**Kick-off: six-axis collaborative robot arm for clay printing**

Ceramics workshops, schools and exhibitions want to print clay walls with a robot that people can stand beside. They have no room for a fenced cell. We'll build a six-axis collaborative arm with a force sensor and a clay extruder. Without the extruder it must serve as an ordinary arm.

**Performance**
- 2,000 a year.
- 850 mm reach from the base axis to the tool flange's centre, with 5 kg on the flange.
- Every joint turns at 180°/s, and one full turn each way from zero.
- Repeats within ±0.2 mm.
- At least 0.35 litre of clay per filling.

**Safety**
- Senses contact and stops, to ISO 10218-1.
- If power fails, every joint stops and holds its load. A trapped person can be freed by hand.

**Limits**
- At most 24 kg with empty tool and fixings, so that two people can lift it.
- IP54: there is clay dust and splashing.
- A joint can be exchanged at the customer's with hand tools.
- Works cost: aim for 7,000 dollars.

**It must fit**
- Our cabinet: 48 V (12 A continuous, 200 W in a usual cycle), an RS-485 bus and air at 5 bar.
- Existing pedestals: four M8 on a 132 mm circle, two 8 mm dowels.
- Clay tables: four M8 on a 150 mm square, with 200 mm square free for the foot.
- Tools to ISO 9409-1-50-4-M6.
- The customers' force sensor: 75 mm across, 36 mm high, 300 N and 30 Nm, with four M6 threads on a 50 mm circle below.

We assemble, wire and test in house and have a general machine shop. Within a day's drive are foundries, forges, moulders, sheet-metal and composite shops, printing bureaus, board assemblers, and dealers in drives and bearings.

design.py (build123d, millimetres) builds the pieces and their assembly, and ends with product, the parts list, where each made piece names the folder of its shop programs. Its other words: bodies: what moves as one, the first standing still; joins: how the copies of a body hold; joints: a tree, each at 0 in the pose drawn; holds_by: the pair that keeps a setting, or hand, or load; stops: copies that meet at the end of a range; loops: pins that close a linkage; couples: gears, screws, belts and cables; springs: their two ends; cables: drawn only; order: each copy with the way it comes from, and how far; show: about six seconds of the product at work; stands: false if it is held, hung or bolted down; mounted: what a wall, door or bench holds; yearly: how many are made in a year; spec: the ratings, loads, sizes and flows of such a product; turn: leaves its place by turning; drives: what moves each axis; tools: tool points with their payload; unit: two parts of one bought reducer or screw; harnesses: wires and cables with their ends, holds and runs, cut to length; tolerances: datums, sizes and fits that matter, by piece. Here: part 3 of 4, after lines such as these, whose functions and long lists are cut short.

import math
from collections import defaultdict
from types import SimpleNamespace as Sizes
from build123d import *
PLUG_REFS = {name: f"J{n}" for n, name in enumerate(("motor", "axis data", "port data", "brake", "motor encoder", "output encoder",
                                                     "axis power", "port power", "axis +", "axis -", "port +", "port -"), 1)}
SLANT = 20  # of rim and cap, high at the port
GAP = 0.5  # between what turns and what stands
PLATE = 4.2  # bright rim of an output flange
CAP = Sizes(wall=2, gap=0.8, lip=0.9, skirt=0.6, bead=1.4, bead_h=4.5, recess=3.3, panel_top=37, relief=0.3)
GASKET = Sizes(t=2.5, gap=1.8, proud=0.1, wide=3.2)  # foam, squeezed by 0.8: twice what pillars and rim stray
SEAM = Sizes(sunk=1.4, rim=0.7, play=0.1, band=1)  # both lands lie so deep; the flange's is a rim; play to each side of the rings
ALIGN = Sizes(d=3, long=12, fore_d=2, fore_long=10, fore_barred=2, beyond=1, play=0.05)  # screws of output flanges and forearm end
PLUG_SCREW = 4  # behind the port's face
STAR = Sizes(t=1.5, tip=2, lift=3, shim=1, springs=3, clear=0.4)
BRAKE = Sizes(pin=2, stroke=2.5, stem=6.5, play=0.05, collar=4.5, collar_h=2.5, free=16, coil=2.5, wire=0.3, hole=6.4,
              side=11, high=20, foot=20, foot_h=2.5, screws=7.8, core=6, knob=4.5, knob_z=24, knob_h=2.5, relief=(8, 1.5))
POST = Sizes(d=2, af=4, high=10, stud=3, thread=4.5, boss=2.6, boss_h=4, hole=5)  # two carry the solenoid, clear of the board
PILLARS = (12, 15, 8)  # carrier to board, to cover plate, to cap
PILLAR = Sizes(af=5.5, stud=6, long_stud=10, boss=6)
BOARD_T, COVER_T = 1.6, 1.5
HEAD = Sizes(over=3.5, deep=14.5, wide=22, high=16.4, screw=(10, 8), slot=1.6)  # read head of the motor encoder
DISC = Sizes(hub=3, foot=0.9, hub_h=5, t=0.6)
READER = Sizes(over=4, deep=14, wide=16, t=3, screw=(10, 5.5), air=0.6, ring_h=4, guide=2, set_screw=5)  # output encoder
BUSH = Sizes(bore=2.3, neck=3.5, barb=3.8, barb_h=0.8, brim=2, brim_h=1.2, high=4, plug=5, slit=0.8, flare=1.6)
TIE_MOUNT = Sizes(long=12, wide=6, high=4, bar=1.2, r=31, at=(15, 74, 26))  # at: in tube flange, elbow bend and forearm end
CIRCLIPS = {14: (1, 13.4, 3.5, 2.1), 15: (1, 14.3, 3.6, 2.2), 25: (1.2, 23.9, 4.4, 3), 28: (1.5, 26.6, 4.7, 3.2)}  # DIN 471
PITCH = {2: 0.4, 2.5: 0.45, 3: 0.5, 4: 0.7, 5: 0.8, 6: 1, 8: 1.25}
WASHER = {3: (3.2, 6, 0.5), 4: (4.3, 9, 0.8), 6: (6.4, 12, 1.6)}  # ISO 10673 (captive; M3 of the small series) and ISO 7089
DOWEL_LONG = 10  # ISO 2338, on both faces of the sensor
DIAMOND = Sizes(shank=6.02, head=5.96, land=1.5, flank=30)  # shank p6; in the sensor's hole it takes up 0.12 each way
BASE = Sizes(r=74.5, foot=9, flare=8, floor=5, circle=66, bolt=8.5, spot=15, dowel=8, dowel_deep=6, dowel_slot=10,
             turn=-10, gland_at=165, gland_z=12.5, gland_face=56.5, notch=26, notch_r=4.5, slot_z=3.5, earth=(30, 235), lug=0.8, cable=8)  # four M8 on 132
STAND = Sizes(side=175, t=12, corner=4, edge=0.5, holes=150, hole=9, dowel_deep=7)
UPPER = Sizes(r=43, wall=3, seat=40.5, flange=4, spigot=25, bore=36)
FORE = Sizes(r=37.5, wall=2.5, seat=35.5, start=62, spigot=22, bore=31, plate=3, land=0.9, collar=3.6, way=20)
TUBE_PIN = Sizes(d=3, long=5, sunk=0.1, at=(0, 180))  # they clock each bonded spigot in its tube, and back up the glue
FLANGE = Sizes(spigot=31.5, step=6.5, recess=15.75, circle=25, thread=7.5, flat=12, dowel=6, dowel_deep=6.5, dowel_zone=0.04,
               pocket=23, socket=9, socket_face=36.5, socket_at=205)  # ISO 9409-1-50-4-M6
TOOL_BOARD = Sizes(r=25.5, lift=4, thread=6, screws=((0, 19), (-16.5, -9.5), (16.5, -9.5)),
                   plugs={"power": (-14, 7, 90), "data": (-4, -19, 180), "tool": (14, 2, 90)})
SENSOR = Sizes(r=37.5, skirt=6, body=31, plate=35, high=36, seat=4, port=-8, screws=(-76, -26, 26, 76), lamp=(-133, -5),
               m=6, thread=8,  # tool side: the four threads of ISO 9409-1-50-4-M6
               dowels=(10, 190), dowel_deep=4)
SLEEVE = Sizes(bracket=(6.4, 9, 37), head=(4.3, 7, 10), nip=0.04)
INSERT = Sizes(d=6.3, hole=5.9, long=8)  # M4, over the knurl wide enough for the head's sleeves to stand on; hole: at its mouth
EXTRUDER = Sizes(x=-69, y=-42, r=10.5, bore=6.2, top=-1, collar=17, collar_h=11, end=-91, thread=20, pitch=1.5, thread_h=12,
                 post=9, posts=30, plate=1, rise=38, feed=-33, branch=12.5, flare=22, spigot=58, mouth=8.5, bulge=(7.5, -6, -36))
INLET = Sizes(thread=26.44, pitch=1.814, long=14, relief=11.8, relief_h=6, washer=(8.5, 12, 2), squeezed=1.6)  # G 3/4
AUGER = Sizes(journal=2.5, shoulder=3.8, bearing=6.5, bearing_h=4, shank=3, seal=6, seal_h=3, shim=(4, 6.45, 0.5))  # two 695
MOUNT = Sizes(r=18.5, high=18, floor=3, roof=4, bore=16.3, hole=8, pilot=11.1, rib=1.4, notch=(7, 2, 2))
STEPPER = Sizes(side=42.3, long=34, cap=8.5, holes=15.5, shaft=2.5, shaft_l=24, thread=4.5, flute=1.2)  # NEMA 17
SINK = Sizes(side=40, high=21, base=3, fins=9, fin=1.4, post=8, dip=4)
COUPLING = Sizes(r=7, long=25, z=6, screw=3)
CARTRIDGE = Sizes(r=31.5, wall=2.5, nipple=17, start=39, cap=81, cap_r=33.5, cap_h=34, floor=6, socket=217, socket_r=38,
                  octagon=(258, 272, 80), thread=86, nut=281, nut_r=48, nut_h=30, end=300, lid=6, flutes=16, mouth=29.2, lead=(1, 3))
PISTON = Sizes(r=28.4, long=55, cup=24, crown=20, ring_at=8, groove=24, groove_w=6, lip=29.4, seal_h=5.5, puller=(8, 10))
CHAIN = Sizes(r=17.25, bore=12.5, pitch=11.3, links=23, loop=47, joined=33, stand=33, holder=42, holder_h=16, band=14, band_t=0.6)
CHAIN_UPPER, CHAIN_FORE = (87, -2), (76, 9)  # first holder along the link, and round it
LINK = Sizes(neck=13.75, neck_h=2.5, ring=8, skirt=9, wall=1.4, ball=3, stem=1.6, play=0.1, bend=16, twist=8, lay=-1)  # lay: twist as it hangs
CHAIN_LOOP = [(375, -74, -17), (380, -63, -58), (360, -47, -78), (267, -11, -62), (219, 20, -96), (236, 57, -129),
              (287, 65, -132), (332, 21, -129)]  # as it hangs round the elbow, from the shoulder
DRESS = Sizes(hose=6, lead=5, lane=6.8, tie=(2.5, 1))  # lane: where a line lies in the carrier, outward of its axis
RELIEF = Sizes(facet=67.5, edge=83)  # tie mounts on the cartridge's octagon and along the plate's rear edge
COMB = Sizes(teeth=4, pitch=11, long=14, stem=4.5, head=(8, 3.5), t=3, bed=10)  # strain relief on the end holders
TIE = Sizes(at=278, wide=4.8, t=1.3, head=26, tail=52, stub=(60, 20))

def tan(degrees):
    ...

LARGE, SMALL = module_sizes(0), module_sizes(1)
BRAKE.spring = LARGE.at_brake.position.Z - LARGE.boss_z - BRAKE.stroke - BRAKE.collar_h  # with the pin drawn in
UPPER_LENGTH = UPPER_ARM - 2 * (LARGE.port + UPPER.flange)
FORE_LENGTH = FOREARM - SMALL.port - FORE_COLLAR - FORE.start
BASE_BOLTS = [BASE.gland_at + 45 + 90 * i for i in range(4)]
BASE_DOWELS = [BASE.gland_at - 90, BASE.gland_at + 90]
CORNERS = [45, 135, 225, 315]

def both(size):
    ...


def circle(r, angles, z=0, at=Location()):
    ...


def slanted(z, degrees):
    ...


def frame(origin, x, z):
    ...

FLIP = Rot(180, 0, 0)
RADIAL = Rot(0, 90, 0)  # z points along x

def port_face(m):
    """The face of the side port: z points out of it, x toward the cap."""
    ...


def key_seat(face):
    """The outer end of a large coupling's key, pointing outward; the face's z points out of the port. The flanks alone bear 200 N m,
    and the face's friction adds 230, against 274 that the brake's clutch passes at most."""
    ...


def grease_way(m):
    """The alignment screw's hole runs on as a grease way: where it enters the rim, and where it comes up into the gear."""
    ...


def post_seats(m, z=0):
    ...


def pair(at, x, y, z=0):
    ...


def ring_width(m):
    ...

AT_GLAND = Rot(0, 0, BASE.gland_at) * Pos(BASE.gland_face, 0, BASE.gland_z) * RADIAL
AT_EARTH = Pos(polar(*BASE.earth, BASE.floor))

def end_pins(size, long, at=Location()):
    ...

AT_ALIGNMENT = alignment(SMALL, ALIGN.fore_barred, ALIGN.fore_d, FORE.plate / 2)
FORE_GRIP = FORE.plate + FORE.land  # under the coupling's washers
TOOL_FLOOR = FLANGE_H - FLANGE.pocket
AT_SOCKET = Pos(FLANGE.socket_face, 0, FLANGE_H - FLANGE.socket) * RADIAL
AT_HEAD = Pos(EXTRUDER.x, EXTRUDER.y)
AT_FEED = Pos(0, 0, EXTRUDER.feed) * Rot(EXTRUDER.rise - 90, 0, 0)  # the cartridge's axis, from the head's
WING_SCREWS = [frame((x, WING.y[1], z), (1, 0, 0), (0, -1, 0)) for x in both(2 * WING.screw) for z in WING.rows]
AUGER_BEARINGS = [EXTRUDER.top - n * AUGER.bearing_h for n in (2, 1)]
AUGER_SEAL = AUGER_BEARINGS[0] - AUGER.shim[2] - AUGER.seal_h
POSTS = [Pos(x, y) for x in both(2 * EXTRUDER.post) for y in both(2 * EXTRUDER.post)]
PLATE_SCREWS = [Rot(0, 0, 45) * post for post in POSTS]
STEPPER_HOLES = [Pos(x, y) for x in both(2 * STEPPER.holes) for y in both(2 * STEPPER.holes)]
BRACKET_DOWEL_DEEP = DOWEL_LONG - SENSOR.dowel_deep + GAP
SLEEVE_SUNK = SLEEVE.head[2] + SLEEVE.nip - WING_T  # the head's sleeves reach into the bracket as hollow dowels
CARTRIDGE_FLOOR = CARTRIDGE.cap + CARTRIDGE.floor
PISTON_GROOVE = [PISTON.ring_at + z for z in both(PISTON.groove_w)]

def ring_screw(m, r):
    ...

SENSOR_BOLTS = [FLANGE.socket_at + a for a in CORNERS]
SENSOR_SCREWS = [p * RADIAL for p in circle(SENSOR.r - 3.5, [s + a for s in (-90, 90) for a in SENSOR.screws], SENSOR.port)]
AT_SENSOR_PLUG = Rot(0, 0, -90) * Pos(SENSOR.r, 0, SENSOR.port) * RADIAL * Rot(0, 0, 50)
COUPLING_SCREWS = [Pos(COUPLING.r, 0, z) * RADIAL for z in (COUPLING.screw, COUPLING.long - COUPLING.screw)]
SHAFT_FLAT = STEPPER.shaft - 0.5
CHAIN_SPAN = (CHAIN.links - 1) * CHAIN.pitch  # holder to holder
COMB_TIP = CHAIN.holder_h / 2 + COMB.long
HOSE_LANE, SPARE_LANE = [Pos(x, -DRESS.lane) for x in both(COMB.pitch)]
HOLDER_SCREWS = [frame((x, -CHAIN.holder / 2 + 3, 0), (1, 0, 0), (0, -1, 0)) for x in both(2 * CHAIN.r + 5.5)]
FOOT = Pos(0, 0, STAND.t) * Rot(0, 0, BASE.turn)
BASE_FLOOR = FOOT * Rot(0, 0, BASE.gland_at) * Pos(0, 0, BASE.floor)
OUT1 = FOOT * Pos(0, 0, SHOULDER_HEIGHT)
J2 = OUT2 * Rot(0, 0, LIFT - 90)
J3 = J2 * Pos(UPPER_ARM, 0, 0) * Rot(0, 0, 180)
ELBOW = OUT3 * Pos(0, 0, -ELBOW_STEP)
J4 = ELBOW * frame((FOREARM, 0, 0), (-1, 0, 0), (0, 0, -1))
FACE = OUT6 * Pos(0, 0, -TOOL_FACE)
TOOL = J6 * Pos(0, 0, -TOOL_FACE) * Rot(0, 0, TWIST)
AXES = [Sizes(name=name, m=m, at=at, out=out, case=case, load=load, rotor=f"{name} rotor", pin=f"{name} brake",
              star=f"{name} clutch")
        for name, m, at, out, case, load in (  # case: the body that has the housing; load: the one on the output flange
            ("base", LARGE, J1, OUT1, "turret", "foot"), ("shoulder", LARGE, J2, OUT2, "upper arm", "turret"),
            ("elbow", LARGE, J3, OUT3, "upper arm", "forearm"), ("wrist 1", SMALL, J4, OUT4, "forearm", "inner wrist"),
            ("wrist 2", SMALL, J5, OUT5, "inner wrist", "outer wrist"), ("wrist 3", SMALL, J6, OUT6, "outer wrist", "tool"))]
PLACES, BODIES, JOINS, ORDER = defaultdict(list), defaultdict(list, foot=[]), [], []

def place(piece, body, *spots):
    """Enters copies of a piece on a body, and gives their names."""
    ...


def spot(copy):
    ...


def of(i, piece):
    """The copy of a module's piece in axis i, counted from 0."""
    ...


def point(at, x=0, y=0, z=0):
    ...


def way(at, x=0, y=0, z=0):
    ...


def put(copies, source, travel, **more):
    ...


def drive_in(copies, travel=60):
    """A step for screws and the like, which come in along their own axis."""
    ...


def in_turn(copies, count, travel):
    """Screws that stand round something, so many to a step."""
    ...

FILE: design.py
def group(name, first, *steps):
    ORDER.append({"group": name, "steps": [{"put": first}, *steps]})
    return [f"@{name}"]


def join(copies, other, how):
    JOINS.extend([copy, other[0], how] for copy in copies)
    return copies


def coupling_screws(m, body, face, plate=PLATE):
    """Started in the piece that an output flange is then twisted onto, and tightened through the seam with a thin spanner."""
    return [drive_in(place(f"Coupling screw M{m.m}", body, *circle(m.ring, m.keyholes, plate, face)), 20)]


def pinned(body, tube, size, long):
    """Steps for a tube's pins, which go in while the glue is wet."""
    pins = place("Tube pin", body, *[p * Pos(0, 0, -TUBE_PIN.long - TUBE_PIN.sunk) for p in end_pins(size, long, spot(tube[0]))])
    return in_turn(join(pins, tube, "press"), 1, 8)


def tie_mount(body, on, face, r, z):
    return put(join(place("Tie mount", body, face * Rot(0, 0, 90) * Pos(r, 0, z)), [on], "glue"), way(face, y=-1), 8)


def bayonet(copies, m, face, side):
    """side 1: what has the keyholes comes in; -1: what has the screws."""
    return put(copies, way(face, z=side), 30, turn={"at": point(face), "axis": way(face, z=1), "angle": -side * m.bayonet})


def key(body, face, port):
    return drive_in(join(place("Coupling key", body, key_seat(face)), [port], "press"), 15)


def tube_foot(axis):
    """The wire tube's mouth in the output flange; z points out of it."""
    return axis.out * Pos(0, 0, -axis.m.out - axis.m.pilot_h) * FLIP


def anchor(axis, on, face):
    """A tie mount on a face beside the wire tube's mouth; the wires run over it along the face's x."""
    return put(join(place("Flat tie mount", axis.load, face * Pos(*axis.m.anchor) * RADIAL), on, "glue"), way(face, z=1), 20)


def module(axis, port_screws):
    """Enters one joint module, built aside from the motor outward."""
    m, at, out, case, load, rotor = axis.m, axis.at, axis.out, axis.case, axis.load, axis.rotor
    cap_end, out_end, far = way(at, z=1), way(at, z=-1), 2.5 * m.r

    def own(piece, body, z=0, base=at):
        return place(f"{m.name} {piece}", body, base * Pos(0, 0, z))

    def pillars(piece, z):
        return drive_in(place(piece, case, *circle(m.pillar, m.pillars, z, at)))

    shell, shaft, flange = own("housing", case), own("motor shaft", rotor), own("output flange", load, base=out)
    carrier, board, cover = own("bearing carrier", case), own("drive board", case, m.board), own("cover plate", case, m.cover)
    # The front bearing is bonded in, as the cam's thrust (120 or 40 N, either way) is more than the preload.
    front = join(own("bearing outer ring", case, m.front), shell, "glue") + own("bearing inner ring", rotor, m.front)
    rear = own("bearing outer ring", case, m.rear) + own("bearing inner ring", rotor, m.rear)
    join([front[1], rear[1]], shaft, "press")
    brake, head, reader = at * m.at_brake, at * m.at_head, at * m.at_reader
    # Both bearings are pressed on by their inner rings, with the shaft's other end on the anvil; the outer rings then slide into their seats.
    armature = group(f"{axis.name} armature", shaft, put(join(own("rotor", rotor), shaft, "glue"), cap_end, 50),
                     put(front, out_end, 50), put(rear, cap_end, 50))
    output = group(f"{axis.name} output", flange,
                   put(join(place(f"{m.name} output seal", load, out * Pos(0, 0, m.nose_z + m.seal_h) * FLIP), flange, "press"),
                       cap_end, 15),
                   put(join(own("wire tube", load, base=out), flange, "press"), cap_end, 25))
    driver = group(f"{axis.name} driver", board,
                   drive_in(join(place("Clinch nut", case, *[p * FLIP for p in pair(head, *HEAD.screw, -BOARD_T)]), board, "press"), 10))
    lid = group(f"{axis.name} cover", cover,
                put(place(f"{m.name} output encoder reader", case, reader), out_end, 10),
                drive_in(place("Screw M2x4", case, *pair(reader, *READER.screw, COVER_T)), 10))
    gear = (own("gear fixed ring", case) + own("flexspline", case) + own("gear rollers", case)
            + own("gear output ring", load, base=out) + own("wave generator", rotor))
    return group(
        f"{axis.name} module", shell,
        put(join(own("motor seal", case, m.seal_z), shell, "press"), cap_end, far),
        put(join(own("stator", case), shell, "glue") + own("winding", case), cap_end, far),
        put(armature, cap_end, far),
        put(own("bearing spring", case, m.rear + m.bearing_h), cap_end, far),
        put(carrier, cap_end, far),
        pillars("Carrier pillar", m.deck),
        put(gear, out_end, far),
        drive_in(place(f"Screw M{m.m}x{m.screws[1]}", case, *[p * FLIP for p in circle(m.ring, m.gear_holes, m.seat - m.gear_h, at)])),
        put(own("cam circlip", rotor, m.cam_z - CIRCLIPS[2 * m.cam_seat][0]), out_end, 30),
        put(output, out_end, far),
        drive_in(place(f"Screw M{m.m}x{m.screws[2]}", load, *[p * FLIP for p in circle(m.spline_ring, m.flange_holes, m.sunk, out)])),
        put(own("friction plate", rotor, m.clutch_z), cap_end, far),
        put(own("brake star", axis.star, m.star_z, at * Rot(0, 0, m.pin_at + 180 / m.arms)), cap_end, far),
        put(own("friction plate", rotor, m.star_z + STAR.t), cap_end, far),
        *[put(own("clutch spring", rotor, m.wave_z + i * m.clutch[2], at * Rot(0, 0, 60)), cap_end, far) for i in range(STAR.springs)],
        put(own("clutch washer", rotor, m.clip_z - STAR.shim), cap_end, far),
        put(join(own("clutch circlip", rotor, m.clip_z), shaft, "snap"), cap_end, far),
        drive_in(place("Solenoid post", case, *[at * p for p in post_seats(m)])),
        put(place("Brake pin", axis.pin, brake), cap_end, far),
        put(place("Brake spring", case, brake * Pos(0, 0, -BRAKE.spring)), cap_end, far),
        put(driver, cap_end, far),
        put(place("Brake solenoid", case, brake), cap_end, far),  # it centres itself on the lifted pin while its screws are tightened
        drive_in(place("Screw M2x6", case, *pair(brake, 0, BRAKE.screws, BRAKE.foot_h))),
        drive_in(place("Brake knob", axis.pin, brake * Pos(0, 0, BRAKE.knob_z)), 10),
        pillars("Board pillar", m.parts),
        put(own("encoder disc", rotor, m.disc_z, at * Rot(0, 0, m.head_at)), cap_end, far),
        drive_in(place("Set screw", rotor, *[p * RADIAL for p in circle(m.tail + DISC.hub, [m.head_at], m.disc_z - DISC.hub_h / 2, at)])),
        put(place("Motor encoder head", case, head), way(head, x=1), 40),
        drive_in(place("Screw M2.5x20", case, *pair(head, *HEAD.screw, HEAD.high))),
        put(own("encoder ring", load, m.ring_z), cap_end, 30),
        drive_in(place("Set screw M2", load, at * Pos(0, 0, m.ring_z) * ring_screw(m, m.neck + READER.set_screw)), 10),
        put(lid, cap_end, 30),
        drive_in(join(place(f"{m.name} tube bush", load, tube_foot(axis)), [of(AXES.index(axis), "wire tube")], "press"), 10),
        *([] if axis.name in ("base", "elbow") else [anchor(axis, flange, tube_foot(axis))]),  # those are tied in base plate and bend
        pillars("Cap pillar", m.cover + COVER_T),
        drive_in(place("Plug screw", case, at * Pos(m.port - PLUG_SCREW, 0, m.plug_z)), 10),
        *port_screws)

def base():
    stand = place("Mounting plate", "foot", Rot(0, 0, BASE.turn + BASE_BOLTS[0]))
    ORDER.extend([{"put": stand},
                  drive_in(join(place("Base dowel", "foot", *circle(BASE.circle, BASE_DOWELS, -STAND.dowel_deep, FOOT)), stand, "press")),
                  drive_in(place("Base plate", "foot", FOOT)),
                  drive_in(place("Screw M8x20", "foot", *circle(BASE.circle, BASE_BOLTS, BASE.foot - 0.2, FOOT))),
                  drive_in(place("Earth screw", "foot", FOOT * AT_EARTH * Pos(0, 0, BASE.lug))),
                  anchor(AXES[0], ["Base plate-1"], BASE_FLOOR),
                  drive_in(place("Cable gland", "foot", FOOT * AT_GLAND), 30),
                  *coupling_screws(LARGE, "foot", OUT1 * Pos(0, 0, -LARGE.out))])


def arm():
    faces = [a.out * Pos(0, 0, -a.m.out) for a in AXES]
    wrist_face, ends = J4 * port_face(SMALL), [J2 * port_face(LARGE), J3 * port_face(LARGE)]
    in_port = [coupling_screws(LARGE, "turret", faces[1]), [], [], coupling_screws(SMALL, "forearm", wrist_face, FORE_GRIP),
               coupling_screws(SMALL, "inner wrist", faces[3]), coupling_screws(SMALL, "outer wrist", faces[4])]
    modules = [module(axis, screws) for axis, screws in zip(AXES, in_port)]

    tube = place("Upper tube", "upper arm", ends[0] * Pos(0, 0, UPPER.flange))
    upper = group("upper tube", tube, *[put(join(place("Tube flange", "upper arm", end), tube, "glue"), way(end, z=-1), 40) for end in ends],
                  *pinned("upper arm", tube, UPPER, UPPER_LENGTH),
                  *[tie_mount("upper arm", f"Tube flange-{n}", end, UPPER.bore, TIE_MOUNT.at[0]) for n, end in enumerate(ends, 1)])
    bolts = [in_turn(place("Screw M4x12", "upper arm", *circle(LARGE.ring, LARGE.port_holes, UPPER.flange, end)), 3, 20) for end in ends]

    tube = place("Forearm tube", "forearm", ELBOW * Pos(FORE.start, 0, 0) * RADIAL)
    bend = group("bend", join(place("Elbow bend", "forearm", ELBOW), tube, "glue"),
                 tie_mount("forearm", "Elbow bend-1", ELBOW * RADIAL, FORE.bore, TIE_MOUNT.at[1]))
    end = group("forearm end", join(place("Forearm end", "forearm", wrist_face), tube, "glue"),
                tie_mount("forearm", "Forearm end-1", wrist_face, FORE.bore + 1, TIE_MOUNT.at[2]))
    fore = group("forearm", bend, put(tube, way(ELBOW, x=1), 40), put(end, way(ELBOW, x=1), 40),
                 *pinned("forearm", tube, FORE, FORE_LENGTH), *coupling_screws(LARGE, "forearm", faces[2]))

    posts = [FACE * Pos(x, y, TOOL_FLOOR) for x, y in TOOL_BOARD.screws]
    flange = group("tool flange", place("Tool flange", "tool", FACE),
                   drive_in(place("Board spacer", "tool", *posts)),
                   drive_in(place("Tool board", "tool", FACE * Pos(0, 0, TOOL_FLOOR + TOOL_BOARD.lift))),
                   drive_in(place("Screw M3x10", "tool", *[p * Pos(0, 0, TOOL_BOARD.lift + BOARD_T) for p in posts])),
                   drive_in(place("Tool socket", "tool", FACE * AT_SOCKET), 20),
                   *coupling_screws(SMALL, "tool", faces[5]))
    locks = [drive_in(place("Alignment screw", a.load, a.out * grease_way(a.m)[0]), 20) for a in AXES]
    turret = group("turret", modules[0], bayonet(modules[1], LARGE, faces[1], 1), locks[1], key("turret", faces[1], of(0, "housing")))
    ORDER.extend([bayonet(turret, LARGE, faces[0], 1), locks[0], key("foot", faces[0], "Base plate-1"),
                  put(upper, way(J2, x=1), 30), key("upper arm", ends[0], of(1, "housing")), *bolts[0],
                  put(modules[2], way(J2, x=1), 30), key("upper arm", ends[1], of(2, "housing")), *bolts[1],
                  bayonet(fore, LARGE, faces[2], -1), locks[2], key("forearm", faces[2], "Elbow bend-1"),
                  bayonet(modules[3], SMALL, wrist_face, -1),
                  drive_in(place("Forearm alignment screw", "forearm", wrist_face * AT_ALIGNMENT), 20),
                  bayonet(modules[4], SMALL, faces[3], -1), locks[3], bayonet(modules[5], SMALL, faces[4], -1), locks[4],
                  bayonet(flange, SMALL, faces[5], -1), locks[5]])
    for m, body, at in [*[(a.m, a.load, face * Pos(0, 0, PLATE + SEAM.play)) for a, face in zip(AXES, faces)],
                        (SMALL, "forearm", wrist_face * Pos(0, 0, FORE.plate + SEAM.play))]:
        ORDER.extend([{"put": place(f"{m.name} slide ring", body, at), "in_place": "wound"},
                      {"put": place(f"{m.name} flat ring", body, at), "in_place": "opened"}])
    for i, a in enumerate(AXES):
        m = a.m
        slit_bush = join(place("Wire bush", a.case, a.at * Pos(0, 0, m.cover + COVER_T)), [of(i, "cover plate")], "snap")
        seat = a.at * Location(slanted(m.rim + GASKET.gap, SLANT)) * Pos(-GASKET.t / 2 * tan(SLANT), 0, -GASKET.t)
        heads = circle(m.pillar, m.pillars, m.cap_seat + CAP.wall, a.at)
        shell = place(f"{m.name} cap", a.case, a.at)
        lid = group(f"{a.name} cap", shell, put(join(place(f"{m.name} cap gasket", a.case, seat), shell, "glue"), way(a.at, z=-1), 45))
        ORDER.extend([drive_in(slit_bush, 10), put(lid, way(a.at, z=1), 45),
                      drive_in(place("Sealing washer", a.case, *heads), 25),
                      drive_in(place("Cap screw", a.case, *[p * Pos(0, 0, WASHER[3][2]) for p in heads]), 25)])


HEAD_AXIS = TOOL * AT_HEAD
FEED = HEAD_AXIS * AT_FEED


def sleeved(d, long, feet, sleeve):
    """Steps for the washers and screws that bear on sleeves."""
    ends = [p * Pos(0, 0, sleeve[2]) for p in feet]
    return [drive_in(place(f"Washer M{d}", "tool", *ends)),
            drive_in(place(f"Screw M{d}x{long}", "tool", *[p * Pos(0, 0, WASHER[d][2]) for p in ends]))]


def tool():
    up, down, front, back = way(TOOL, z=1), way(TOOL, z=-1), way(TOOL, y=-1), way(FEED, z=1)
    feet, between = [[HEAD_AXIS * p * Pos(0, 0, EXTRUDER.top) for p in places] for places in (POSTS, PLATE_SCREWS)]
    mount = HEAD_AXIS * Pos(0, 0, EXTRUDER.top + EXTRUDER.plate + EXTRUDER.posts)
    motor = mount * Pos(0, 0, MOUNT.high)
    sink = motor * Pos(0, 0, STEPPER.long)
    sensor = group("sensor", place("Force sensor", "tool", TOOL),
                   *[drive_in(place("Screw M3x3", "tool", TOOL * p), 15) for p in SENSOR_SCREWS])
    holder = place("Extruder bracket", "tool", TOOL)
    bolts = [p * FLIP for p in circle(FLANGE.circle, CORNERS, -SENSOR.high, TOOL)]
    inserts = [HEAD_AXIS * s * Pos(0, 0, -SLEEVE_SUNK) for s in WING_SCREWS]
    dowels = circle(FLANGE.circle, SENSOR.dowels, -SENSOR.high - BRACKET_DOWEL_DEEP, TOOL)
    bracket = group("bracket", holder,
                    drive_in(join(place("Insert M4", "tool", *inserts), holder, "press"), 15),
                    drive_in(join(place("Bracket sleeve", "tool", *bolts), holder, "press")),
                    drive_in(join(place("Dowel pin", "tool", dowels[0]), holder, "press"), 15),
                    drive_in(join(place("Diamond pin", "tool", dowels[1]), holder, "press"), 15))
    body, auger = place("Extruder head", "tool", HEAD_AXIS), place("Auger", "auger", HEAD_AXIS)
    shaft, coupling = place("Stepper rotor", "auger", motor), place("Beam coupling", "auger", HEAD_AXIS * Pos(0, 0, COUPLING.z))
    grubs = place("Set screw", "auger", *[spot(coupling[0]) * p * Pos(0, 0, SHAFT_FLAT + DISC.hub - COUPLING.r) for p in COUPLING_SCREWS])
    drive = group("extruder motor", place("Stepper", "tool", motor) + shaft, put(place("Heat sink", "tool", sink), up, 20),
                  drive_in(place("Screw M3x25", "tool", *[sink * p * Pos(0, 0, SINK.high) for p in STEPPER_HOLES])))
    head = group("head", body,
                 drive_in(join(place("Insert M3", "tool", *feet, *between), body, "press"), 30),
                 drive_in(join(place("Head sleeve", "tool", *inserts), body, "press"), 20),
                 put(join(place("Auger seal", "tool", HEAD_AXIS * Pos(0, 0, AUGER_SEAL)), body, "press"), up, 30),
                 put(place("Seal shim", "tool", HEAD_AXIS * Pos(0, 0, AUGER_SEAL + AUGER.seal_h)), up, 30),
                 *[put(place("Auger bearing outer ring", "tool", at) + place("Auger bearing inner ring", "auger", at), up, 30)
                   for at in (HEAD_AXIS * Pos(0, 0, z) for z in AUGER_BEARINGS)],
                 put(auger, down, 125),
                 put(place("Seal plate", "tool", HEAD_AXIS * Pos(0, 0, EXTRUDER.top)), up, 30),
                 drive_in(place("Screw M3x6", "tool", *[p * Pos(0, 0, EXTRUDER.plate) for p in between])),
                 put(coupling, up, 30), drive_in(grubs[:1], 25),
                 drive_in(place("Motor post", "tool", *[p * Pos(0, 0, EXTRUDER.plate) for p in feet])),
                 put(place("Motor mount", "tool", mount), up, 20),
                 drive_in(place("Screw M3x8", "tool", *[mount * p * Pos(0, 0, MOUNT.floor) for p in POSTS])),
                 put(drive, up, 40),
                 drive_in(place("Screw M3x8", "tool", *[motor * p * Pos(0, 0, -MOUNT.roof) * FLIP for p in STEPPER_HOLES]), 12),
                 drive_in(grubs[1:], 25))
    crown = FEED * Pos(0, 0, CARTRIDGE.end - PISTON.long)
    piston = group("piston", place("Piston", "piston", crown),
                   {"put": join(place("Piston seal", "piston", crown * Pos(0, 0, PISTON_GROOVE[0])), ["Piston-1"], "press"),
                    "in_place": "opened"})  # stretched into its groove
    barrel = place("Cartridge barrel", "tool", FEED * Pos(0, 0, CARTRIDGE_FLOOR))
    reducer = join(place("Cartridge reducer", "tool", FEED), barrel, "glue")
    cartridge = group("cartridge", reducer, put(barrel, back, 40),
                      put(join(place("Union body", "tool", FEED), barrel, "glue"), back, 50),
                      put(piston, back, 60),
                      put(place("Union seal", "tool", FEED * Pos(0, 0, CARTRIDGE.end - 1.2)), back, 10),
                      put(place("Union lid", "tool", FEED * Pos(0, 0, CARTRIDGE.end)), back, 10),
                      put(place("Union nut", "tool", FEED), back, 40),
                      put(place("Air fitting", "tool", FEED * Pos(0, 0, CARTRIDGE.end + CARTRIDGE.lid)), back, 20))
    dowel = place("Diamond pin", "tool", FACE * Pos(FLANGE.circle, 0, FLANGE.dowel_deep - GAP) * FLIP)
    ORDER.extend([
        put(join(dowel, ["Tool flange-1"], "press"), down, 15), put(sensor, down, 20),
        drive_in(place("Screw M6x10", "tool", *[p * FLIP for p in circle(FLANGE.circle, SENSOR_BOLTS, -SENSOR.seat, TOOL)])),
        drive_in(place("Sensor plug", "tool", TOOL * AT_SENSOR_PLUG), 15), put(bracket, down, 20),
        *sleeved(SENSOR.m, 45, bolts, SLEEVE.bracket),  # tightened to 6 N m
        put(head, front, 90), *sleeved(4, 20, inserts, SLEEVE.head),
        put(place("Nozzle", "tool", HEAD_AXIS * Pos(0, 0, EXTRUDER.end)), down, 10),
        put(place("Nozzle nut", "tool", HEAD_AXIS * Pos(0, 0, EXTRUDER.end)), down, 75),
        put(place("Cartridge washer", "tool", FEED * Pos(0, 0, EXTRUDER.spigot)), back, 10),
        put(cartridge, back, 25)])


def strand(body, link, tube, start, turn, clamps):
    """A straight length of the carrier, in two holders that steel bands draw onto the link's tube."""
    at = link * Rot(turn, 0, 0) * frame((start, -tube - CHAIN.stand, 0), (0, 0, -1), (1, 0, 0))
    outward, name, stations = way(at, y=-1), body.capitalize(), [at, at * Pos(0, 0, CHAIN_SPAN)]
    for s in stations:
        saddle = place(f"{name} saddle", body, s)
        band = place(f"{name} band", body, s * Pos(0, tube + CHAIN.stand) * Rot(0, 0, -40 if tube == UPPER.r else -50))
        join(saddle + ["Upper tube-1" if tube == UPPER.r else "Forearm tube-1"], band, "clamp")
        ORDER.extend([put(saddle, outward, 20), {"put": band, "in_place": "threaded"}])
    ORDER.append(put(place("Carrier strand", body, at), outward, 22))
    for s, clamp in zip(stations, clamps):
        ORDER.extend([put(place(clamp, body, s), outward, 22),
                      drive_in(place("Screw M3x25", body, *[s * p for p in HOLDER_SCREWS]), 30)])
    return at


def tied(piece, body, on, at):
    ORDER.append({"put": join(place(piece, body, at), [on], "tie"), "in_place": "tied"})
    return at


def relief(body, on, at):
    """A tie mount and its tie round two lines; gives the place where they pass it."""
    mount = join(place("Flat tie mount", body, at), [on], "glue")
    ORDER.append(put(mount, way(at, x=-1), 8))
    return tied("Mount tie", body, mount[0], at * Pos(-TIE_MOUNT.high - DRESS.hose / 2, 0) * Rot(0, 0, 90))


def free_links(start, end):
    """The links that hang from the last ball of one strand to the first socket of the next."""
    line = Edge.make_spline([start.position, *[point(J2, *p) for p in CHAIN_LOOP], end.position], [way(start, z=1), way(end, z=1)],
                            scale=False)
    joints = [Vector(point(start, z=CHAIN.pitch / 2)), *[line @ ((i + 0.5) / (CHAIN.loop + 1)) for i in range(1, CHAIN.loop)],
              Vector(point(end, z=-CHAIN.pitch / 2))]
    links = [start]
    for socket, ball in zip(joints, joints[1:]):
        links.append(frame(socket, links[-1].y_axis.direction.cross(ball - socket), ball - socket) * Rot(0, 0, LINK.lay))
    return {f"carrier link {n}": at for n, at in enumerate(links[1:], 1)}


base()
arm()
tool()
UPPER_STRAND = strand("upper arm", J2, UPPER.r, *CHAIN_UPPER, ("Carrier inlet clamp", "Carrier clamp"))
FORE_STRAND = strand("forearm", ELBOW, FORE.r, *CHAIN_FORE, ("Carrier clamp", "Carrier outlet clamp"))
FREE_LINKS = free_links(UPPER_STRAND * Pos(0, 0, CHAIN_SPAN), FORE_STRAND)
INLET_TIE, OUTLET_TIE = UPPER_STRAND * Pos(0, 0, COMB.bed / 2 - COMB_TIP), FORE_STRAND * Pos(0, 0, CHAIN_SPAN + COMB_TIP - COMB.bed / 2)
ORDER += [*[{"put": place("Carrier link", body, at), "in_place": "opened"} for body, at in FREE_LINKS.items()],
          drive_in(place("Spare socket", "forearm", OUTLET_TIE * SPARE_LANE * Pos(0, 0, -COMB.bed / 2)), 15)]
for lane in (HOSE_LANE, SPARE_LANE):
    tied("Comb tie", "upper arm", "Carrier inlet clamp-1", INLET_TIE * lane)
    tied("Comb tie", "forearm", "Carrier outlet clamp-1", OUTLET_TIE * lane)
join(["Comb tie-4"], ["Spare socket-1"], "tie")
CARTRIDGE_TIE = relief("tool", "Union body-1",
                       FEED * Rot(0, 0, RELIEF.facet + 180) * Pos(-CARTRIDGE.octagon[2] / 2, 0, sum(CARTRIDGE.octagon[:2]) / 2))
PLATE_TIES = [relief("foot", "Mounting plate-1", spot("Mounting plate-1") * Pos(x, -RELIEF.edge, STAND.t) * RADIAL) for x in both(RELIEF.edge)]
tied("Cable tie", "forearm", "Forearm tube-1", ELBOW * Pos(TIE.at, 0, 0) * RADIAL * Rot(0, 0, TIE.head))
ORDER.append({"put": join(place("Cable strap", "forearm", J4), ["Small cap-1"], "tie"), "in_place": "wound"})
# Each ball of the carrier's loop: the body before it, the body behind it, and its centre. A length hangs from each strand, and
# the two are snapped together.
BALLS = list(zip(["upper arm", *FREE_LINKS], [*FREE_LINKS, "forearm"], [*FREE_LINKS.values(), FORE_STRAND * Pos(0, 0, -CHAIN.pitch / 2)]))


# ================================================================ the list of pieces
GREY, BLUE, BEIGE = "#8d8983 paint", "#a3c4dd plastic", "#b3a47e plastic"
BAR, DIE_CAST = "aluminium 6061-T6", "aluminium A380"
MADE = {"Mounting plate": (BAR, "aluminium"),
        "Base plate": (BAR, "aluminium"), "Upper tube": (BAR, "aluminium"), "Tube flange": (BAR, "aluminium"),
        "Elbow bend": ("aluminium A356", GREY), "Forearm tube": (BAR, "aluminium"), "Forearm end": (BAR, "aluminium"),
        "Tool flange": (BAR, "aluminium"), "Tool board": ("FR4", "green"), "Wire bush": ("TPE", "black plastic"),
        "Brake spring": ("stainless steel 304", "stainless steel"), "Extruder bracket": ("PA6-GF30", BEIGE),
        "Extruder head": ("PA12", "#9a8878 plastic"), "Motor mount": ("PA6-GF30", BEIGE), "Nozzle": ("acetal (POM)", "#d8cdb0 plastic"),
        "Cartridge barrel": (BAR, "aluminium"), "Cartridge reducer": (BAR, "aluminium"), "Union body": (BAR, "aluminium"),
        "Union lid": (BAR, "aluminium"), "Union nut": (BAR, "aluminium"), "Piston": ("acetal (POM)", "white plastic"),
        "Seal plate": ("stainless steel 304", "stainless steel"), "Coupling key": ("stainless steel 303", "stainless steel")}
MADE |= {f"{m.name} {piece}": entry for m in (LARGE, SMALL) for piece, entry in {
    "housing": (DIE_CAST, GREY), "cap": ("PC-ABS", BLUE), "cap gasket": ("foam", "black rubber"), "tube bush": ("TPE", "black plastic"),
    "output flange": (BAR, "aluminium"), "motor shaft": ("alloy steel 42CrMo4", "steel"), "wire tube": (BAR, "aluminium"),
    "bearing carrier": (DIE_CAST, "aluminium"), "brake star": (m.star_steel, "blackened steel"), "drive board": ("FR4", "green"),
    "cover plate": ("aluminium 5052-H32", "aluminium"), "slide ring": ("PTFE", "white plastic")}.items()}
SCREWS = [(2, 4), (2, 6), (2.5, 20), (3, 3), (3, 6), (3, 8), (3, 10), (3, 12), (3, 20), (3, 25), (4, 12), (4, 16), (4, 20), (4, 30),
          (6, 10), (8, 20)]


def unit(name, material, finish, grams, *threads, **more):
    return {"bought": name, "material": material, "finish": finish, "grams": grams, **more} | ({"threads": list(threads)} if threads else {})


def thread(at, d, long, male=False, pitch=None):
    """A thread that runs from a place against its z."""
    return {"male": male, "d": d, "pitch": pitch or PITCH[d], "from": point(at), "to": point(at, z=-long)}


def pillar_unit(high, stud=PILLAR.stud, d=3, af=PILLAR.af, deep=PILLAR.stud + 0.5, metal="steel", finish="nickel"):
    return unit(f"male-female hexagon standoff M{d} x {high} + {stud}, {af} across flats, {metal}", metal, finish, round(af * af * high / 150, 1),
                thread(Pos(), d, stud, True), thread(Pos(0, 0, high), d, deep))


def module_units(m):
    k = m is SMALL
    gear = f"strain wave reducer, hollow hat unit {(25, 14)[k]} with crossed roller bearing, 100 to 1, mean torque to {m.rated} N m"
    motor = "frameless torque motor " + ("85 x 13, bore 51, 1.4 N m", "50 x 8, bore 26, 0.25 N m")[k] + ", wound for 3600 rpm at 48 V"
    bearing = ("thin section bearing 30 x 42 x 7, radial, 2.9 kN", "BEARING 6803")[k]
    seal = "rotary shaft seal {:g} x {:g} x {}, nbr".format
    wave = "wave spring washer {0} x {1} x {2}, free height {4}, {5} N at {3}".format
    clip = lambda r: unit(f"shaft circlip DIN 471 {2 * r:g} x {CIRCLIPS[2 * r][0]}", "spring steel", "blackened steel", round(r * r / 75, 1),
                          flexible=True)
    return {f"{m.name} {piece}": entry for piece, entry in {
        "gear fixed ring": unit(gear, "bearing steel", "blackened steel", (420, 135)[k]),
        "gear rollers": unit(gear, "bearing steel", "chrome", (35, 13)[k]),
        "gear output ring": unit(gear, "bearing steel", "steel", (630, 165)[k],
                                 *[thread(p * FLIP, m.m, 2 * m.m) for p in circle(m.spline_ring, m.flange_holes, m.spline_z)]),
        "flexspline": unit(gear, "alloy steel", "bright steel", (95, 40)[k]),
        "wave generator": unit(gear, "alloy steel", "grey steel", (210, 45)[k]),
        "stator": unit(motor, "laminated silicon steel", "steel", (164, 40)[k]),
        "winding": unit(motor, "copper, potted", "copper", (168, 43)[k]),
        "rotor": unit(motor, "steel ring with neodymium magnets", "nickel", (66, 22)[k]),
        "bearing inner ring": unit(bearing, "bearing steel", "steel", (10, 3)[k]),
        "bearing outer ring": unit(bearing, "bearing steel", "steel", (16, 5)[k]),
        "motor seal": unit(seal(2 * m.journal, 2 * m.seal, m.seal_h), "rubber", "black rubber", (3, 1.3)[k]),
        "output seal": unit(seal(2 * m.nose, 2 * m.nose_seal, m.seal_h), "rubber", "black rubber", (2.3, 0.6)[k]),
        "flat ring": unit(f"endless flat rubber band, nbr, bore {m.free_bore} unstretched, {ring_width(m):g} wide, {SEAM.band} thick", "rubber NBR",
                          "black rubber", (2.4, 1.3)[k]),
        "bearing spring": unit(wave(*m.preload), "spring steel", "bright steel", (1.6, 0.4)[k], flexible=True),
        "clutch spring": unit(wave(*m.clutch), "spring steel", "bright steel", (1.1, 0.2)[k], flexible=True),
        "friction plate": unit(f"dry friction washer {2 * m.tail:g} x {2 * m.shim:g} x {STAR.shim}, D bore, sintered bronze on steel, friction 0.35",
                               "steel", "bronze", (3.7, 1.3)[k]),
        "clutch washer": unit(f"shim ring DIN 988 {2 * m.tail:g} x {2 * m.shim:g} x {STAR.shim}", "steel", "bright steel", (3.7, 1.3)[k]),
        "cam circlip": clip(m.cam_seat),
        "clutch circlip": clip(m.tail),
        "encoder disc": unit(f"optical code wheel {2 * m.disc} on a hub, bore {2 * m.tail:g}", "aluminium", "chrome", (9, 3)[k],
                             thread(Pos(m.tail + DISC.hub, 0, -DISC.hub_h / 2) * RADIAL, 3, DISC.hub)),
        "encoder ring": unit(f"magnetic code ring {2 * m.magnet:g} on a hub, bore {2 * m.neck:g}, absolute", "steel", "black", (11, 6)[k],
                             thread(ring_screw(m, m.magnet), 2, m.magnet - m.neck)),
        "output encoder reader": unit(f"magnetic encoder reader with guide bush {2 * m.neck:g}, absolute 18 bit, SPI, 3.3 V", "PBT-GF30",
                                      "black plastic", (2, 1.7)[k], *[thread(p, 2, READER.t) for p in pair(Pos(), *READER.screw)]),
    }.items()}


SOLENOID = f"locking solenoid 6 V 1.5 W, 6 W to pull in, stroke {BRAKE.stroke}, pin 4 with collar and tail"
STEPPER_NAME = "NEMA stepper motor 17, 42 x 34, shaft 5, 0.26 N m"
PIECES = {name: {"folder": name.lower().replace(" ", "_"), "material": material, "finish": finish}
          | ({"flexible": True} if material == "PTFE" else {}) for name, (material, finish) in MADE.items()}
PIECES["Extruder head"]["threads"] = [thread(Pos(0, 0, EXTRUDER.end + EXTRUDER.thread_h), EXTRUDER.thread, EXTRUDER.thread_h, True, EXTRUDER.pitch),
                                      thread(AT_FEED * Pos(0, 0, EXTRUDER.spigot), INLET.thread, INLET.long, True, INLET.pitch)]
PIECES["Cartridge reducer"]["threads"] = [thread(Pos(0, 0, EXTRUDER.spigot), INLET.thread, INLET.long, pitch=INLET.pitch)]
PIECES["Union body"]["threads"] = [thread(Pos(0, 0, CARTRIDGE.end), CARTRIDGE.thread, CARTRIDGE.end - CARTRIDGE.nut, True, 3)]
PIECES["Union lid"]["threads"] = [thread(Pos(0, 0, CARTRIDGE.lid), 10, 2 * CARTRIDGE.lid, pitch=1)]
PIECES["Union nut"]["threads"] = [thread(Pos(0, 0, CARTRIDGE.end + 2), CARTRIDGE.thread, CARTRIDGE.end + 2 - CARTRIDGE.nut, pitch=3)]
PIECES |= module_units(LARGE) | module_units(SMALL) | {
    **{f"Screw M{d}x{long}": {"bought": f"ISO4762 M{d}x{long}", "finish": "steel"} for d, long in SCREWS},
    "Screw M6x45": {"bought": "ISO7380 M6x45", "finish": "steel"},  # its low head and its washer lie within the bracket's notch
    **{f"Coupling screw M{m.m}": unit(f"hexagon screw with captive washer ISO 10644 M{m.m} x {m.screws[0]}", "stainless steel", "steel", grams,
                                      thread(Pos(), m.m, m.screws[0] - WASHER[m.m][2], True)) for m, grams in ((LARGE, 2.2), (SMALL, 0.9))},
    "Set screw M2": {"bought": "ISO4026 M2x5"},
    "Forearm alignment screw": {"bought": f"ISO4026 M{ALIGN.fore_d}x{ALIGN.fore_long}"},
    "Tube pin": {"bought": "ISO2338 3x5"},
    "Auger bearing inner ring": {"bought": "BEARING 695"},
    "Auger bearing outer ring": {"bought": "BEARING 695"},
    "Set screw": {"bought": "ISO4026 M3x3"},
    "Clinch nut": {"bought": "CLINCH M2.5"},
    "Dowel pin": {"bought": "ISO2338 6x10"},
    "Diamond pin": unit(f"diamond locating pin {FLANGE.dowel} x {DOWEL_LONG}, head {DIAMOND.head}, press-fit shank p6", "hardened steel", "steel", 2),
    "Base dowel": {"bought": "ISO2338 8x12"},
    "Insert M3": {"bought": "INSERT M3x6"},
    "Insert M4": unit(f"knurled heat-set insert M4 x {INSERT.long}, outside {INSERT.d}", "brass", "brass", 1.3, thread(Pos(), 4, INSERT.long)),
    **{f"Washer M{d}": {"bought": f"ISO7089 M{d}"} for d in (4, 6)},
    **{f"{name} sleeve": unit("knurled compression limiter {} x {} x {}".format(*sizes), "steel", "zinc steel", grams)
       for name, sizes, grams in (("Bracket", SLEEVE.bracket, 9.1), ("Head", SLEEVE.head, 1.9))},
    "Union seal": {"bought": "ORING 67x3"},
    "Piston seal": unit("pneumatic piston lip seal, U-cup 58 x 48 x 5.5, nbr, greased", "rubber", "black rubber", 4),
    "Earth screw": {"bought": "ISO4762 M3x5"},
    "Sealing washer": unit("nylon sealing washer 3 x 6 x 0.5", "PA6", "white plastic", 0.02),
    "Seal shim": unit("shim ring 8 x 13 x 0.5", "stainless steel", "steel", 0.3),
    "Cartridge washer": unit("flat sealing washer 17 x 24 x 2, epdm", "rubber", "black rubber", 0.5),
    "Tie mount": unit("cable tie mount 12 x 6, for bonding", "PA6", "white plastic", 0.3),
    "Flat tie mount": unit("cable tie mount 12 x 6, flat back, for bonding", "PA6", "white plastic", 0.3),
    "Cap screw": unit("hexalobular cheese head screw ISO 14580 M3 x 8", "stainless steel", "steel", 0.8, thread(Pos(), 3, 8, True)),
    "Plug screw": unit("hexalobular cheese head screw ISO 14580 M3 x 4", "stainless steel", "steel", 0.6, thread(Pos(), 3, 4, True)),
    "Alignment screw": unit(f"hexalobular cheese head screw ISO 14580 M{ALIGN.d} x {ALIGN.long}", "stainless steel", "steel", 1,
                            thread(Pos(), ALIGN.d, ALIGN.long, True)),
    "Carrier pillar": pillar_unit(PILLARS[0], PILLAR.long_stud),
    "Board pillar": pillar_unit(PILLARS[1]),
    "Cap pillar": pillar_unit(PILLARS[2]),
    "Solenoid post": pillar_unit(POST.high, POST.stud, POST.d, POST.af, POST.thread),
    "Motor post": pillar_unit(EXTRUDER.posts, metal="brass", finish="brass"),
    "Board spacer": unit(f"spacer sleeve 3.2 x 6 x {TOOL_BOARD.lift}", "PA6", "white plastic", 0.1),
    "Brake solenoid": unit(SOLENOID, "steel and copper", "#2a4f9e plastic", 13),
    "Brake pin": unit(SOLENOID, "hardened steel", "steel", 4.2, thread(Pos(0, 0, BRAKE.knob_z + BRAKE.knob_h), 2, BRAKE.knob_h, True)),
    "Brake knob": unit("flat knurled nut DIN 467 M2", "steel", "steel", 1.1, thread(Pos(0, 0, BRAKE.knob_h), 2, BRAKE.knob_h)),
    "Motor encoder head": unit("optical encoder read head, A B Z, 3.3 V", "PBT-GF30", "#5a4034 plastic", 5),
    "Cable gland": unit("brass EMC cable gland M12 x 1.5, cable 6.5 to 8 mm, IP68", "brass", "nickel", 15, thread(Pos(), 12, 6, True, 1.5)),
    "Tool socket": unit("circular connector M8 A, 8 pins, panel, 30 V, 1.5 A", "brass", "nickel", 5, thread(Pos(), 8, 9, True, 1)),
    "Force sensor": unit("six-axis force-torque sensor 300 N, 30 N m, 24 V, ISO 9409-1-50-4-M6", "aluminium", "black paint", 300,
                         *[thread(p * FLIP, SENSOR.m, SENSOR.thread) for p in circle(FLANGE.circle, CORNERS, -SENSOR.high)],
                         *[thread(p, 3, 3.2) for p in SENSOR_SCREWS], thread(AT_SENSOR_PLUG, 8, 6, pitch=1)),
    "Sensor plug": unit("angled cable plug M8, 4 pins", "brass", "nickel", 9, thread(Pos(), 8, 5, True, 1)),
    "Stepper": unit(STEPPER_NAME, "laminated steel", "#6e6350 paint", 190,
                    *[thread(p * at, 3, STEPPER.thread) for p in STEPPER_HOLES for at in (FLIP, Pos(0, 0, STEPPER.long))]),
    "Stepper rotor": unit(STEPPER_NAME, "steel", "steel", 30),
    "Heat sink": unit("heat sink 40 x 40 for a NEMA 17 motor", "aluminium", "#a0916f paint", 40),
    "Beam coupling": unit("beam coupling 14 x 25, bores 5", "aluminium", "aluminium", 8,
                          *[thread(p, 3, COUPLING.r - STEPPER.shaft) for p in COUPLING_SCREWS]),
    "Auger": unit("paste dosing auger 12, ground shank 6, journal 5", "stainless steel", "steel", 38),
    "Auger seal": unit("rotary pressure seal 6 x 12 x 3, filled PTFE lip in fkm, 10 bar, for pastes", "rubber", "black rubber", 0.5),
    "Nozzle nut": unit("brass union nut M20 x 1.5", "brass", "brass", 26,
                       thread(Pos(0, 0, EXTRUDER.thread_h - 1), EXTRUDER.thread, EXTRUDER.thread_h, pitch=EXTRUDER.pitch)),
    "Air fitting": unit("push-in fitting M10 x 1 for hose 6", "brass", "nickel", 12, thread(Pos(), 10, 8, True, 1)),
    "Carrier strand": unit(f"three-axis energy chain 30, {CHAIN.links} links", "PA6-GF30", "black plastic", 70),
    "Carrier link": unit("three-axis energy chain 30, one link", "PA6-GF30", "black plastic", 3),
    "Carrier clamp": unit("energy chain holder 30, upper shell", "PA6-GF30", "black plastic", 9),
    **{f"Carrier {end} clamp": unit(f"energy chain holder 30, upper shell with tie comb, {end} end", "PA6-GF30", "black plastic", 10)
       for end in ("inlet", "outlet")},
    **{f"{link} saddle": unit(f"energy chain holder 30, saddle for tube {2 * r:g}", "PA6-GF30", "black plastic", 16,
                              *[thread(s * Pos(0, 0, 3 - CHAIN.holder / 2), 3, 8) for s in HOLDER_SCREWS])
       for link, r in (("Upper arm", UPPER.r), ("Forearm", FORE.r))},
    **{f"{link} band": unit(f"worm-drive hose clip {2 * r:g} x 14", "stainless steel", "chrome", 30, flexible=True)
       for link, r in (("Upper arm", UPPER.r), ("Forearm", FORE.r))},
    "Spare socket": unit("moulded cable socket M12, 4 pins, on 5 m of robot cable", "brass", "black plastic", 18),
    **{f"{on} tie": unit("releasable cable tie 2.5 x 100, nylon, 80 N", "PA6", "black plastic", 0.3, flexible=True) for on in ("Comb", "Mount")},

    "Cable tie": unit("cable tie 4.8 x 300, nylon, 220 N", "PA6", "#efe6cf plastic", 2, flexible=True),
    "Cable strap": unit("hook-and-loop cable strap 8", "fabric", "#4a403a plastic", 2),
}


# ================================================================ wiring
# The cabinet, which is left out, holds mains, a 12 A fuse and the braking resistor. It gives 48 V (12 A without end, 25 A for a second;
# a usual cycle takes 200 W), the RS-485 bus and the earth through the base cable, whose screen ends in the gland. Its stop button and
# safety board slow the arm, then end it in two ways: they cut the 48 V, and stop the numbered "run" telegram that they send every 5 ms.
# A second processor on each drive board listens for nothing else, and 15 ms after the last one opens the switch that feeds gate drivers
# and solenoid: the bridge stops, and the spring throws the brake pin in, even where a faulty drive holds the bus up by lowering the arm.
# The first processor has outputs of its own to do the same, and reads the switched rail back. At each start the two ways are tried in
# turn, and each motor is run against its thrown pin. A Zener diode keeps the board's converter off under 40 V.
# Both pairs run twisted from board to board through the hollow shafts. With the joint at zero they are tied to the bush in the cover
# plate, and next beyond a loose turn at the tube's far end, so that a full turn each way twists 215 mm or more (150 in the wrist).
# Each drive board has
#   48 V          three half bridges, two current sensors -> J1 -> motor, 10 A (large) or 2 A (small) without end;
#                 on the small boards behind a 5 A fuse, which guards the finer wires of the wrist; there it comes in by a JST VH (J8)
#                 and goes on by a Micro-Fit (J7, 5 A), so that the two leads can't be swapped
#   12 V, 0.6 A   step-down converter and that switch: gate drivers, and a low-side switch with diode -> J4 -> brake solenoid, 24 ohms:
#                 0.5 A for 0.1 s to pull in (0.6 N at the least, against the spring's 0.4), then pulsed down to 0.2 A
#   3.3 V, 0.15 A second converter: processors and bus; J5 -> motor encoder (A, B, Z; 5 pins); J6 -> output encoder (SPI; 6 pins)
# Every board has a TVS array on the bus, beside its data plugs.
# The tool board gives the M8 socket 0, 12 or 24 V, 0.6 A, from a converter of its own, and ends the bus in 120 ohms.
# Force sensor (24 V, RS-485), extruder motor (stepper driver in the cabinet, 1.2 A) and the cartridge's air (5 bar, from a
# venting valve and a relief valve in the cabinet) have leads of their own outside the arm.
BUS_CORES = (("+48V", "red"), ("GND", "black"), ("BUS_A", "white"), ("BUS_B", "black"))
BASE_CORES = [["+48V", "1", "1", "red 1.5 mm2", 12], ["GND", "2", "2", "black 1.5 mm2", 12], ["BUS_A", "3", "3", "white", 0.1],
              ["BUS_B", "4", "4", "brown", 0.1], ["PE", "5", "5", "green-yellow 1.5 mm2", 0]]
ARM_WIRES = ("AWG16 PTFE flex", "AWG26 PTFE flex twisted pair")  # power, data
WRIST_WIRES = ("AWG22 PTFE flex", "AWG28 PTFE flex twisted pair")
SPADES = {"+": 4.8, "-": 6.3}  # two widths, so that the poles can't be swapped
TWISTED = (215, 215, 250, 150, 150, 150)  # from tie to tie, through each axis
BRANCH = {"Large": {"axis": {"+": 51, "-": 51, "data": 54}, "port": {"+": 62, "-": 62, "data": 60}},  # free lengths
          "Small": {"axis": {"power": 35, "data": 38}, "port": {"power": 55, "data": 60}}}


def plug(i, name, **more):
    if name[-1] in SPADES:
        more["by"] = f"spade {SPADES[name[-1]]}"
    return {"board": of(i, "drive board"), "ref": PLUG_REFS[name], **more}


def lead(copy, at, pitch):
    """The wires that a unit comes with: they leave along x, side by side along y."""
    return {"on": copy, "by": "lead", "at": point(at), "out": way(at, x=1), "row": way(at, y=1), "pitch": pitch}


def along(at, *points):
    return [point(at, *p) for p in points]


def on_axis(at, z, key="along", sign=1, **more):
    return {"at": point(at, z=z), key: way(at, z=sign), **more}


def pigtail(name, after, unit_end, far_end, run, wires, **more):
    """One run from a unit, pin to pin."""
    return {"name": name, "after": after, "ends": {"unit": unit_end, "far": far_end}, "runs": [{"via": ["unit", *run, "far"], **more}],
            "wires": [[net, f"unit.{pin}", f"far.{pin}", size, amps] for pin, (net, size, amps) in enumerate(wires, 1)]}


def fine(colours, amps=0.15):
    return [(net, f"AWG28 {colour}", amps) for net, colour in colours.items()]


def over_notch(i, y, plug_name):
    """Up through the notch of board i, and over into a plug."""
    m, at = AXES[i].m, AXES[i].at
    (x_plug, y_plug, _), x = m.plugs[plug_name], m.notch[0] + 4
    return along(at, (x, y, m.board), (x, y, m.parts + 16), ((x + x_plug) / 2, (y + y_plug) / 2, m.parts + 24))


def last_pillar(i):
    return f"Cap pillar-{sum(len(a.m.pillars) for a in AXES[:i + 1])}"


def module_wiring(i):
    name, m, at, n = AXES[i].name, AXES[i].m, AXES[i].at, i + 1
    open_board, covered = of(i, "encoder ring"), last_pillar(i)
    coil = at * Pos(m.stator - m.yoke, 0, m.stack_z + m.stack + m.overhang / 2)
    return [
        pigtail(f"{name} motor", covered, lead(of(i, "winding"), coil, 2.6), plug(i, "motor", fitted_in_place=True),
                [80 if m is LARGE else 70, point(at, m.notch[0] + 5, 0, m.deck), *over_notch(i, -3 if m is LARGE else 3, "motor")],
                [(net, f"{m.gauge} silicone {colour}", m.amps) for net, colour in zip("UVW", ("blue", "yellow", "green"))]),
        pigtail(f"{name} brake", open_board, lead(f"Brake solenoid-{n}", at * m.at_brake * Pos(-3, BRAKE.side / 2, 11) * Rot(0, 0, 90), 1),
                plug(i, "brake"), [12], fine({"+12V_RUN": "red", "BRAKE": "black"})),
        pigtail(f"{name} motor encoder", open_board, lead(f"Motor encoder head-{n}", at * m.at_head * Pos(7, -HEAD.wide / 2, 11) * Rot(0, 0, -90), 1),
                plug(i, "motor encoder"), [13], fine({"GND": "black", "ENC_Z": "violet", "ENC_A": "blue", "+3V3": "red", "ENC_B": "yellow"})),
        pigtail(f"{name} output encoder", covered, lead(of(i, "output encoder reader"), at * m.at_reader * Pos(READER.deep, 0, -2), 1),
                plug(i, "output encoder"), [20 if m is LARGE else 16],
                fine({"+3V3": "red", "GND": "black", "SCK": "green", "MISO": "white", "MOSI": "brown", "CS": "grey"}))]


def bus_end(i, side, tag, **when):
    """Where the bus meets board i: its plugs, the place where the wires part, their runs from there, and the four pins."""
    m, at = AXES[i].m, AXES[i].at
    lengths = BRANCH[m.name][side]
    keys = {name: f"{tag}_" + {"+": "plus", "-": "minus"}.get(name, name) for name in lengths}
    if side == "axis":
        fork = on_axis(at, m.cover + COVER_T + 2.5, tie=f"Wire bush-{i + 1}", after=f"Wire bush-{i + 1}")
        ways = {name: along(at, (*[0.55 * v for v in m.plugs[f"axis {name}"][:2]], m.top - 6.5)) for name in lengths}
    else:
        fork = on_axis(at * Pos(m.r + 1, 0), m.deck + 2)
        ways = {name: over_notch(i, y, f"port {name}")[m is LARGE:] for name, y in zip(lengths, (-10, 7, 12) if m is LARGE else (-3, -7))}
    return Sizes(ends={keys[name]: plug(i, f"{side} {name}", fitted_in_place=side == "axis" and name not in SPADES, **when)
                       for name in lengths}, holds={tag: fork},
                 runs=[{"via": [tag, long, *ways[name], keys[name]]} | ({"cover": "twisted"} if name == "data" else {})
                       for name, long in lengths.items()],
                 pins=[f"{keys[name]}.{pin}" for name in lengths for pin in ((1,) if name in "+-" else (1, 2))],
                 nets={"+48V": "+48V>+48V_IN"} if m is SMALL and side == "port" else {})  # ahead of the board's fuse


def bus(name, after, first, second, ties, run, gauges, amps, also=(), **more):
    """Laid in its module or tube on the bench; its far end is led through the next port or wire tube as that is coupled."""
    sizes = [(gauges[0], amps)] * 2 + [(gauges[1], 0.1)] * 2
    return {"name": name, "after": after, "ends": first.ends | second.ends, "holds": first.holds | ties | second.holds,
            "runs": [*first.runs, {"via": ["a", *run, "b"], "cover": "twisted"}, *second.runs],
            "wires": [[second.nets.get(net, net), a, b, f"{gauge} {colour}", load]
                      for (net, colour), (gauge, load), a, b in zip(BUS_CORES, sizes, first.pins, second.pins)] + list(also), **more}


def down_axis(i, face=None):
    """From the bush in the cover plate through the wire tube, and in a loose turn over a face to the tie there."""
    foot, (x, y, r) = tube_foot(AXES[i]), AXES[i].m.slack
    turn = circle(r, (60, 120, 180, 240), TIE_MOUNT.high, (face or foot) * Pos(x, y))
    return [TWISTED[i], point(foot, z=-BUSH.plug), *[point(p) for p in turn], "anchor"]


def tie_on(mount, **when):
    return on_axis(spot(mount) * Pos(-TIE_MOUNT.high - 2.2, 0), 0, tie=mount, **when)


def anchor_tie(n):
    return {"anchor": tie_on(f"Flat tie mount-{n}")}


def mount_tie(n, **when):
    return {f"mount{n}": tie_on(f"Tie mount-{n}", **when)}


GLAND, STEPPER_BACK = FOOT * AT_GLAND, HEAD_AXIS * Pos(0, STEPPER.side / 2, 78) * Rot(0, 0, 90)
BASE_END = Sizes(ends={"cabinet": on_axis(GLAND, 90, "out", -1, by="open"), "b": on_axis(GLAND, -14, sign=-1, by="strip", fitted_in_place=True),
                       "earth": {"on": "Earth screw-1", "by": "ring M3", "at": point(FOOT * AT_EARTH), "out": way(FOOT, y=1),
                                 "row": way(FOOT, z=1), "after": "Cable gland-1"}},
                 holds={"gland": on_axis(GLAND, 8, sign=-1, by="Cable gland-1")}, runs=[["cabinet", 82, "gland", 22, "b"], ["b", 40, "earth"]],
                 pins=[f"b.{pin}" for pin in range(1, 5)], nets={})
TOOL_END = Sizes(ends={"power": {"board": "Tool board-1", "ref": "J1"}, "data": {"board": "Tool board-1", "ref": "J2"}},
                 holds={"b": {"at": point(FACE, -8, -15, 28), "along": way(FACE, -2, 1)}},
                 runs=[["b", 70, *along(FACE, (-18, -6, 28), (-16, 12, 28), (6, 18, 25)), "power"],
                       {"via": ["b", 42, *along(FACE, (-18, -8, 27), (-12, 1, 24)), "data"], "cover": "twisted"}],
                 pins=["power.1", "power.2", "data.1", "data.2"], nets={})
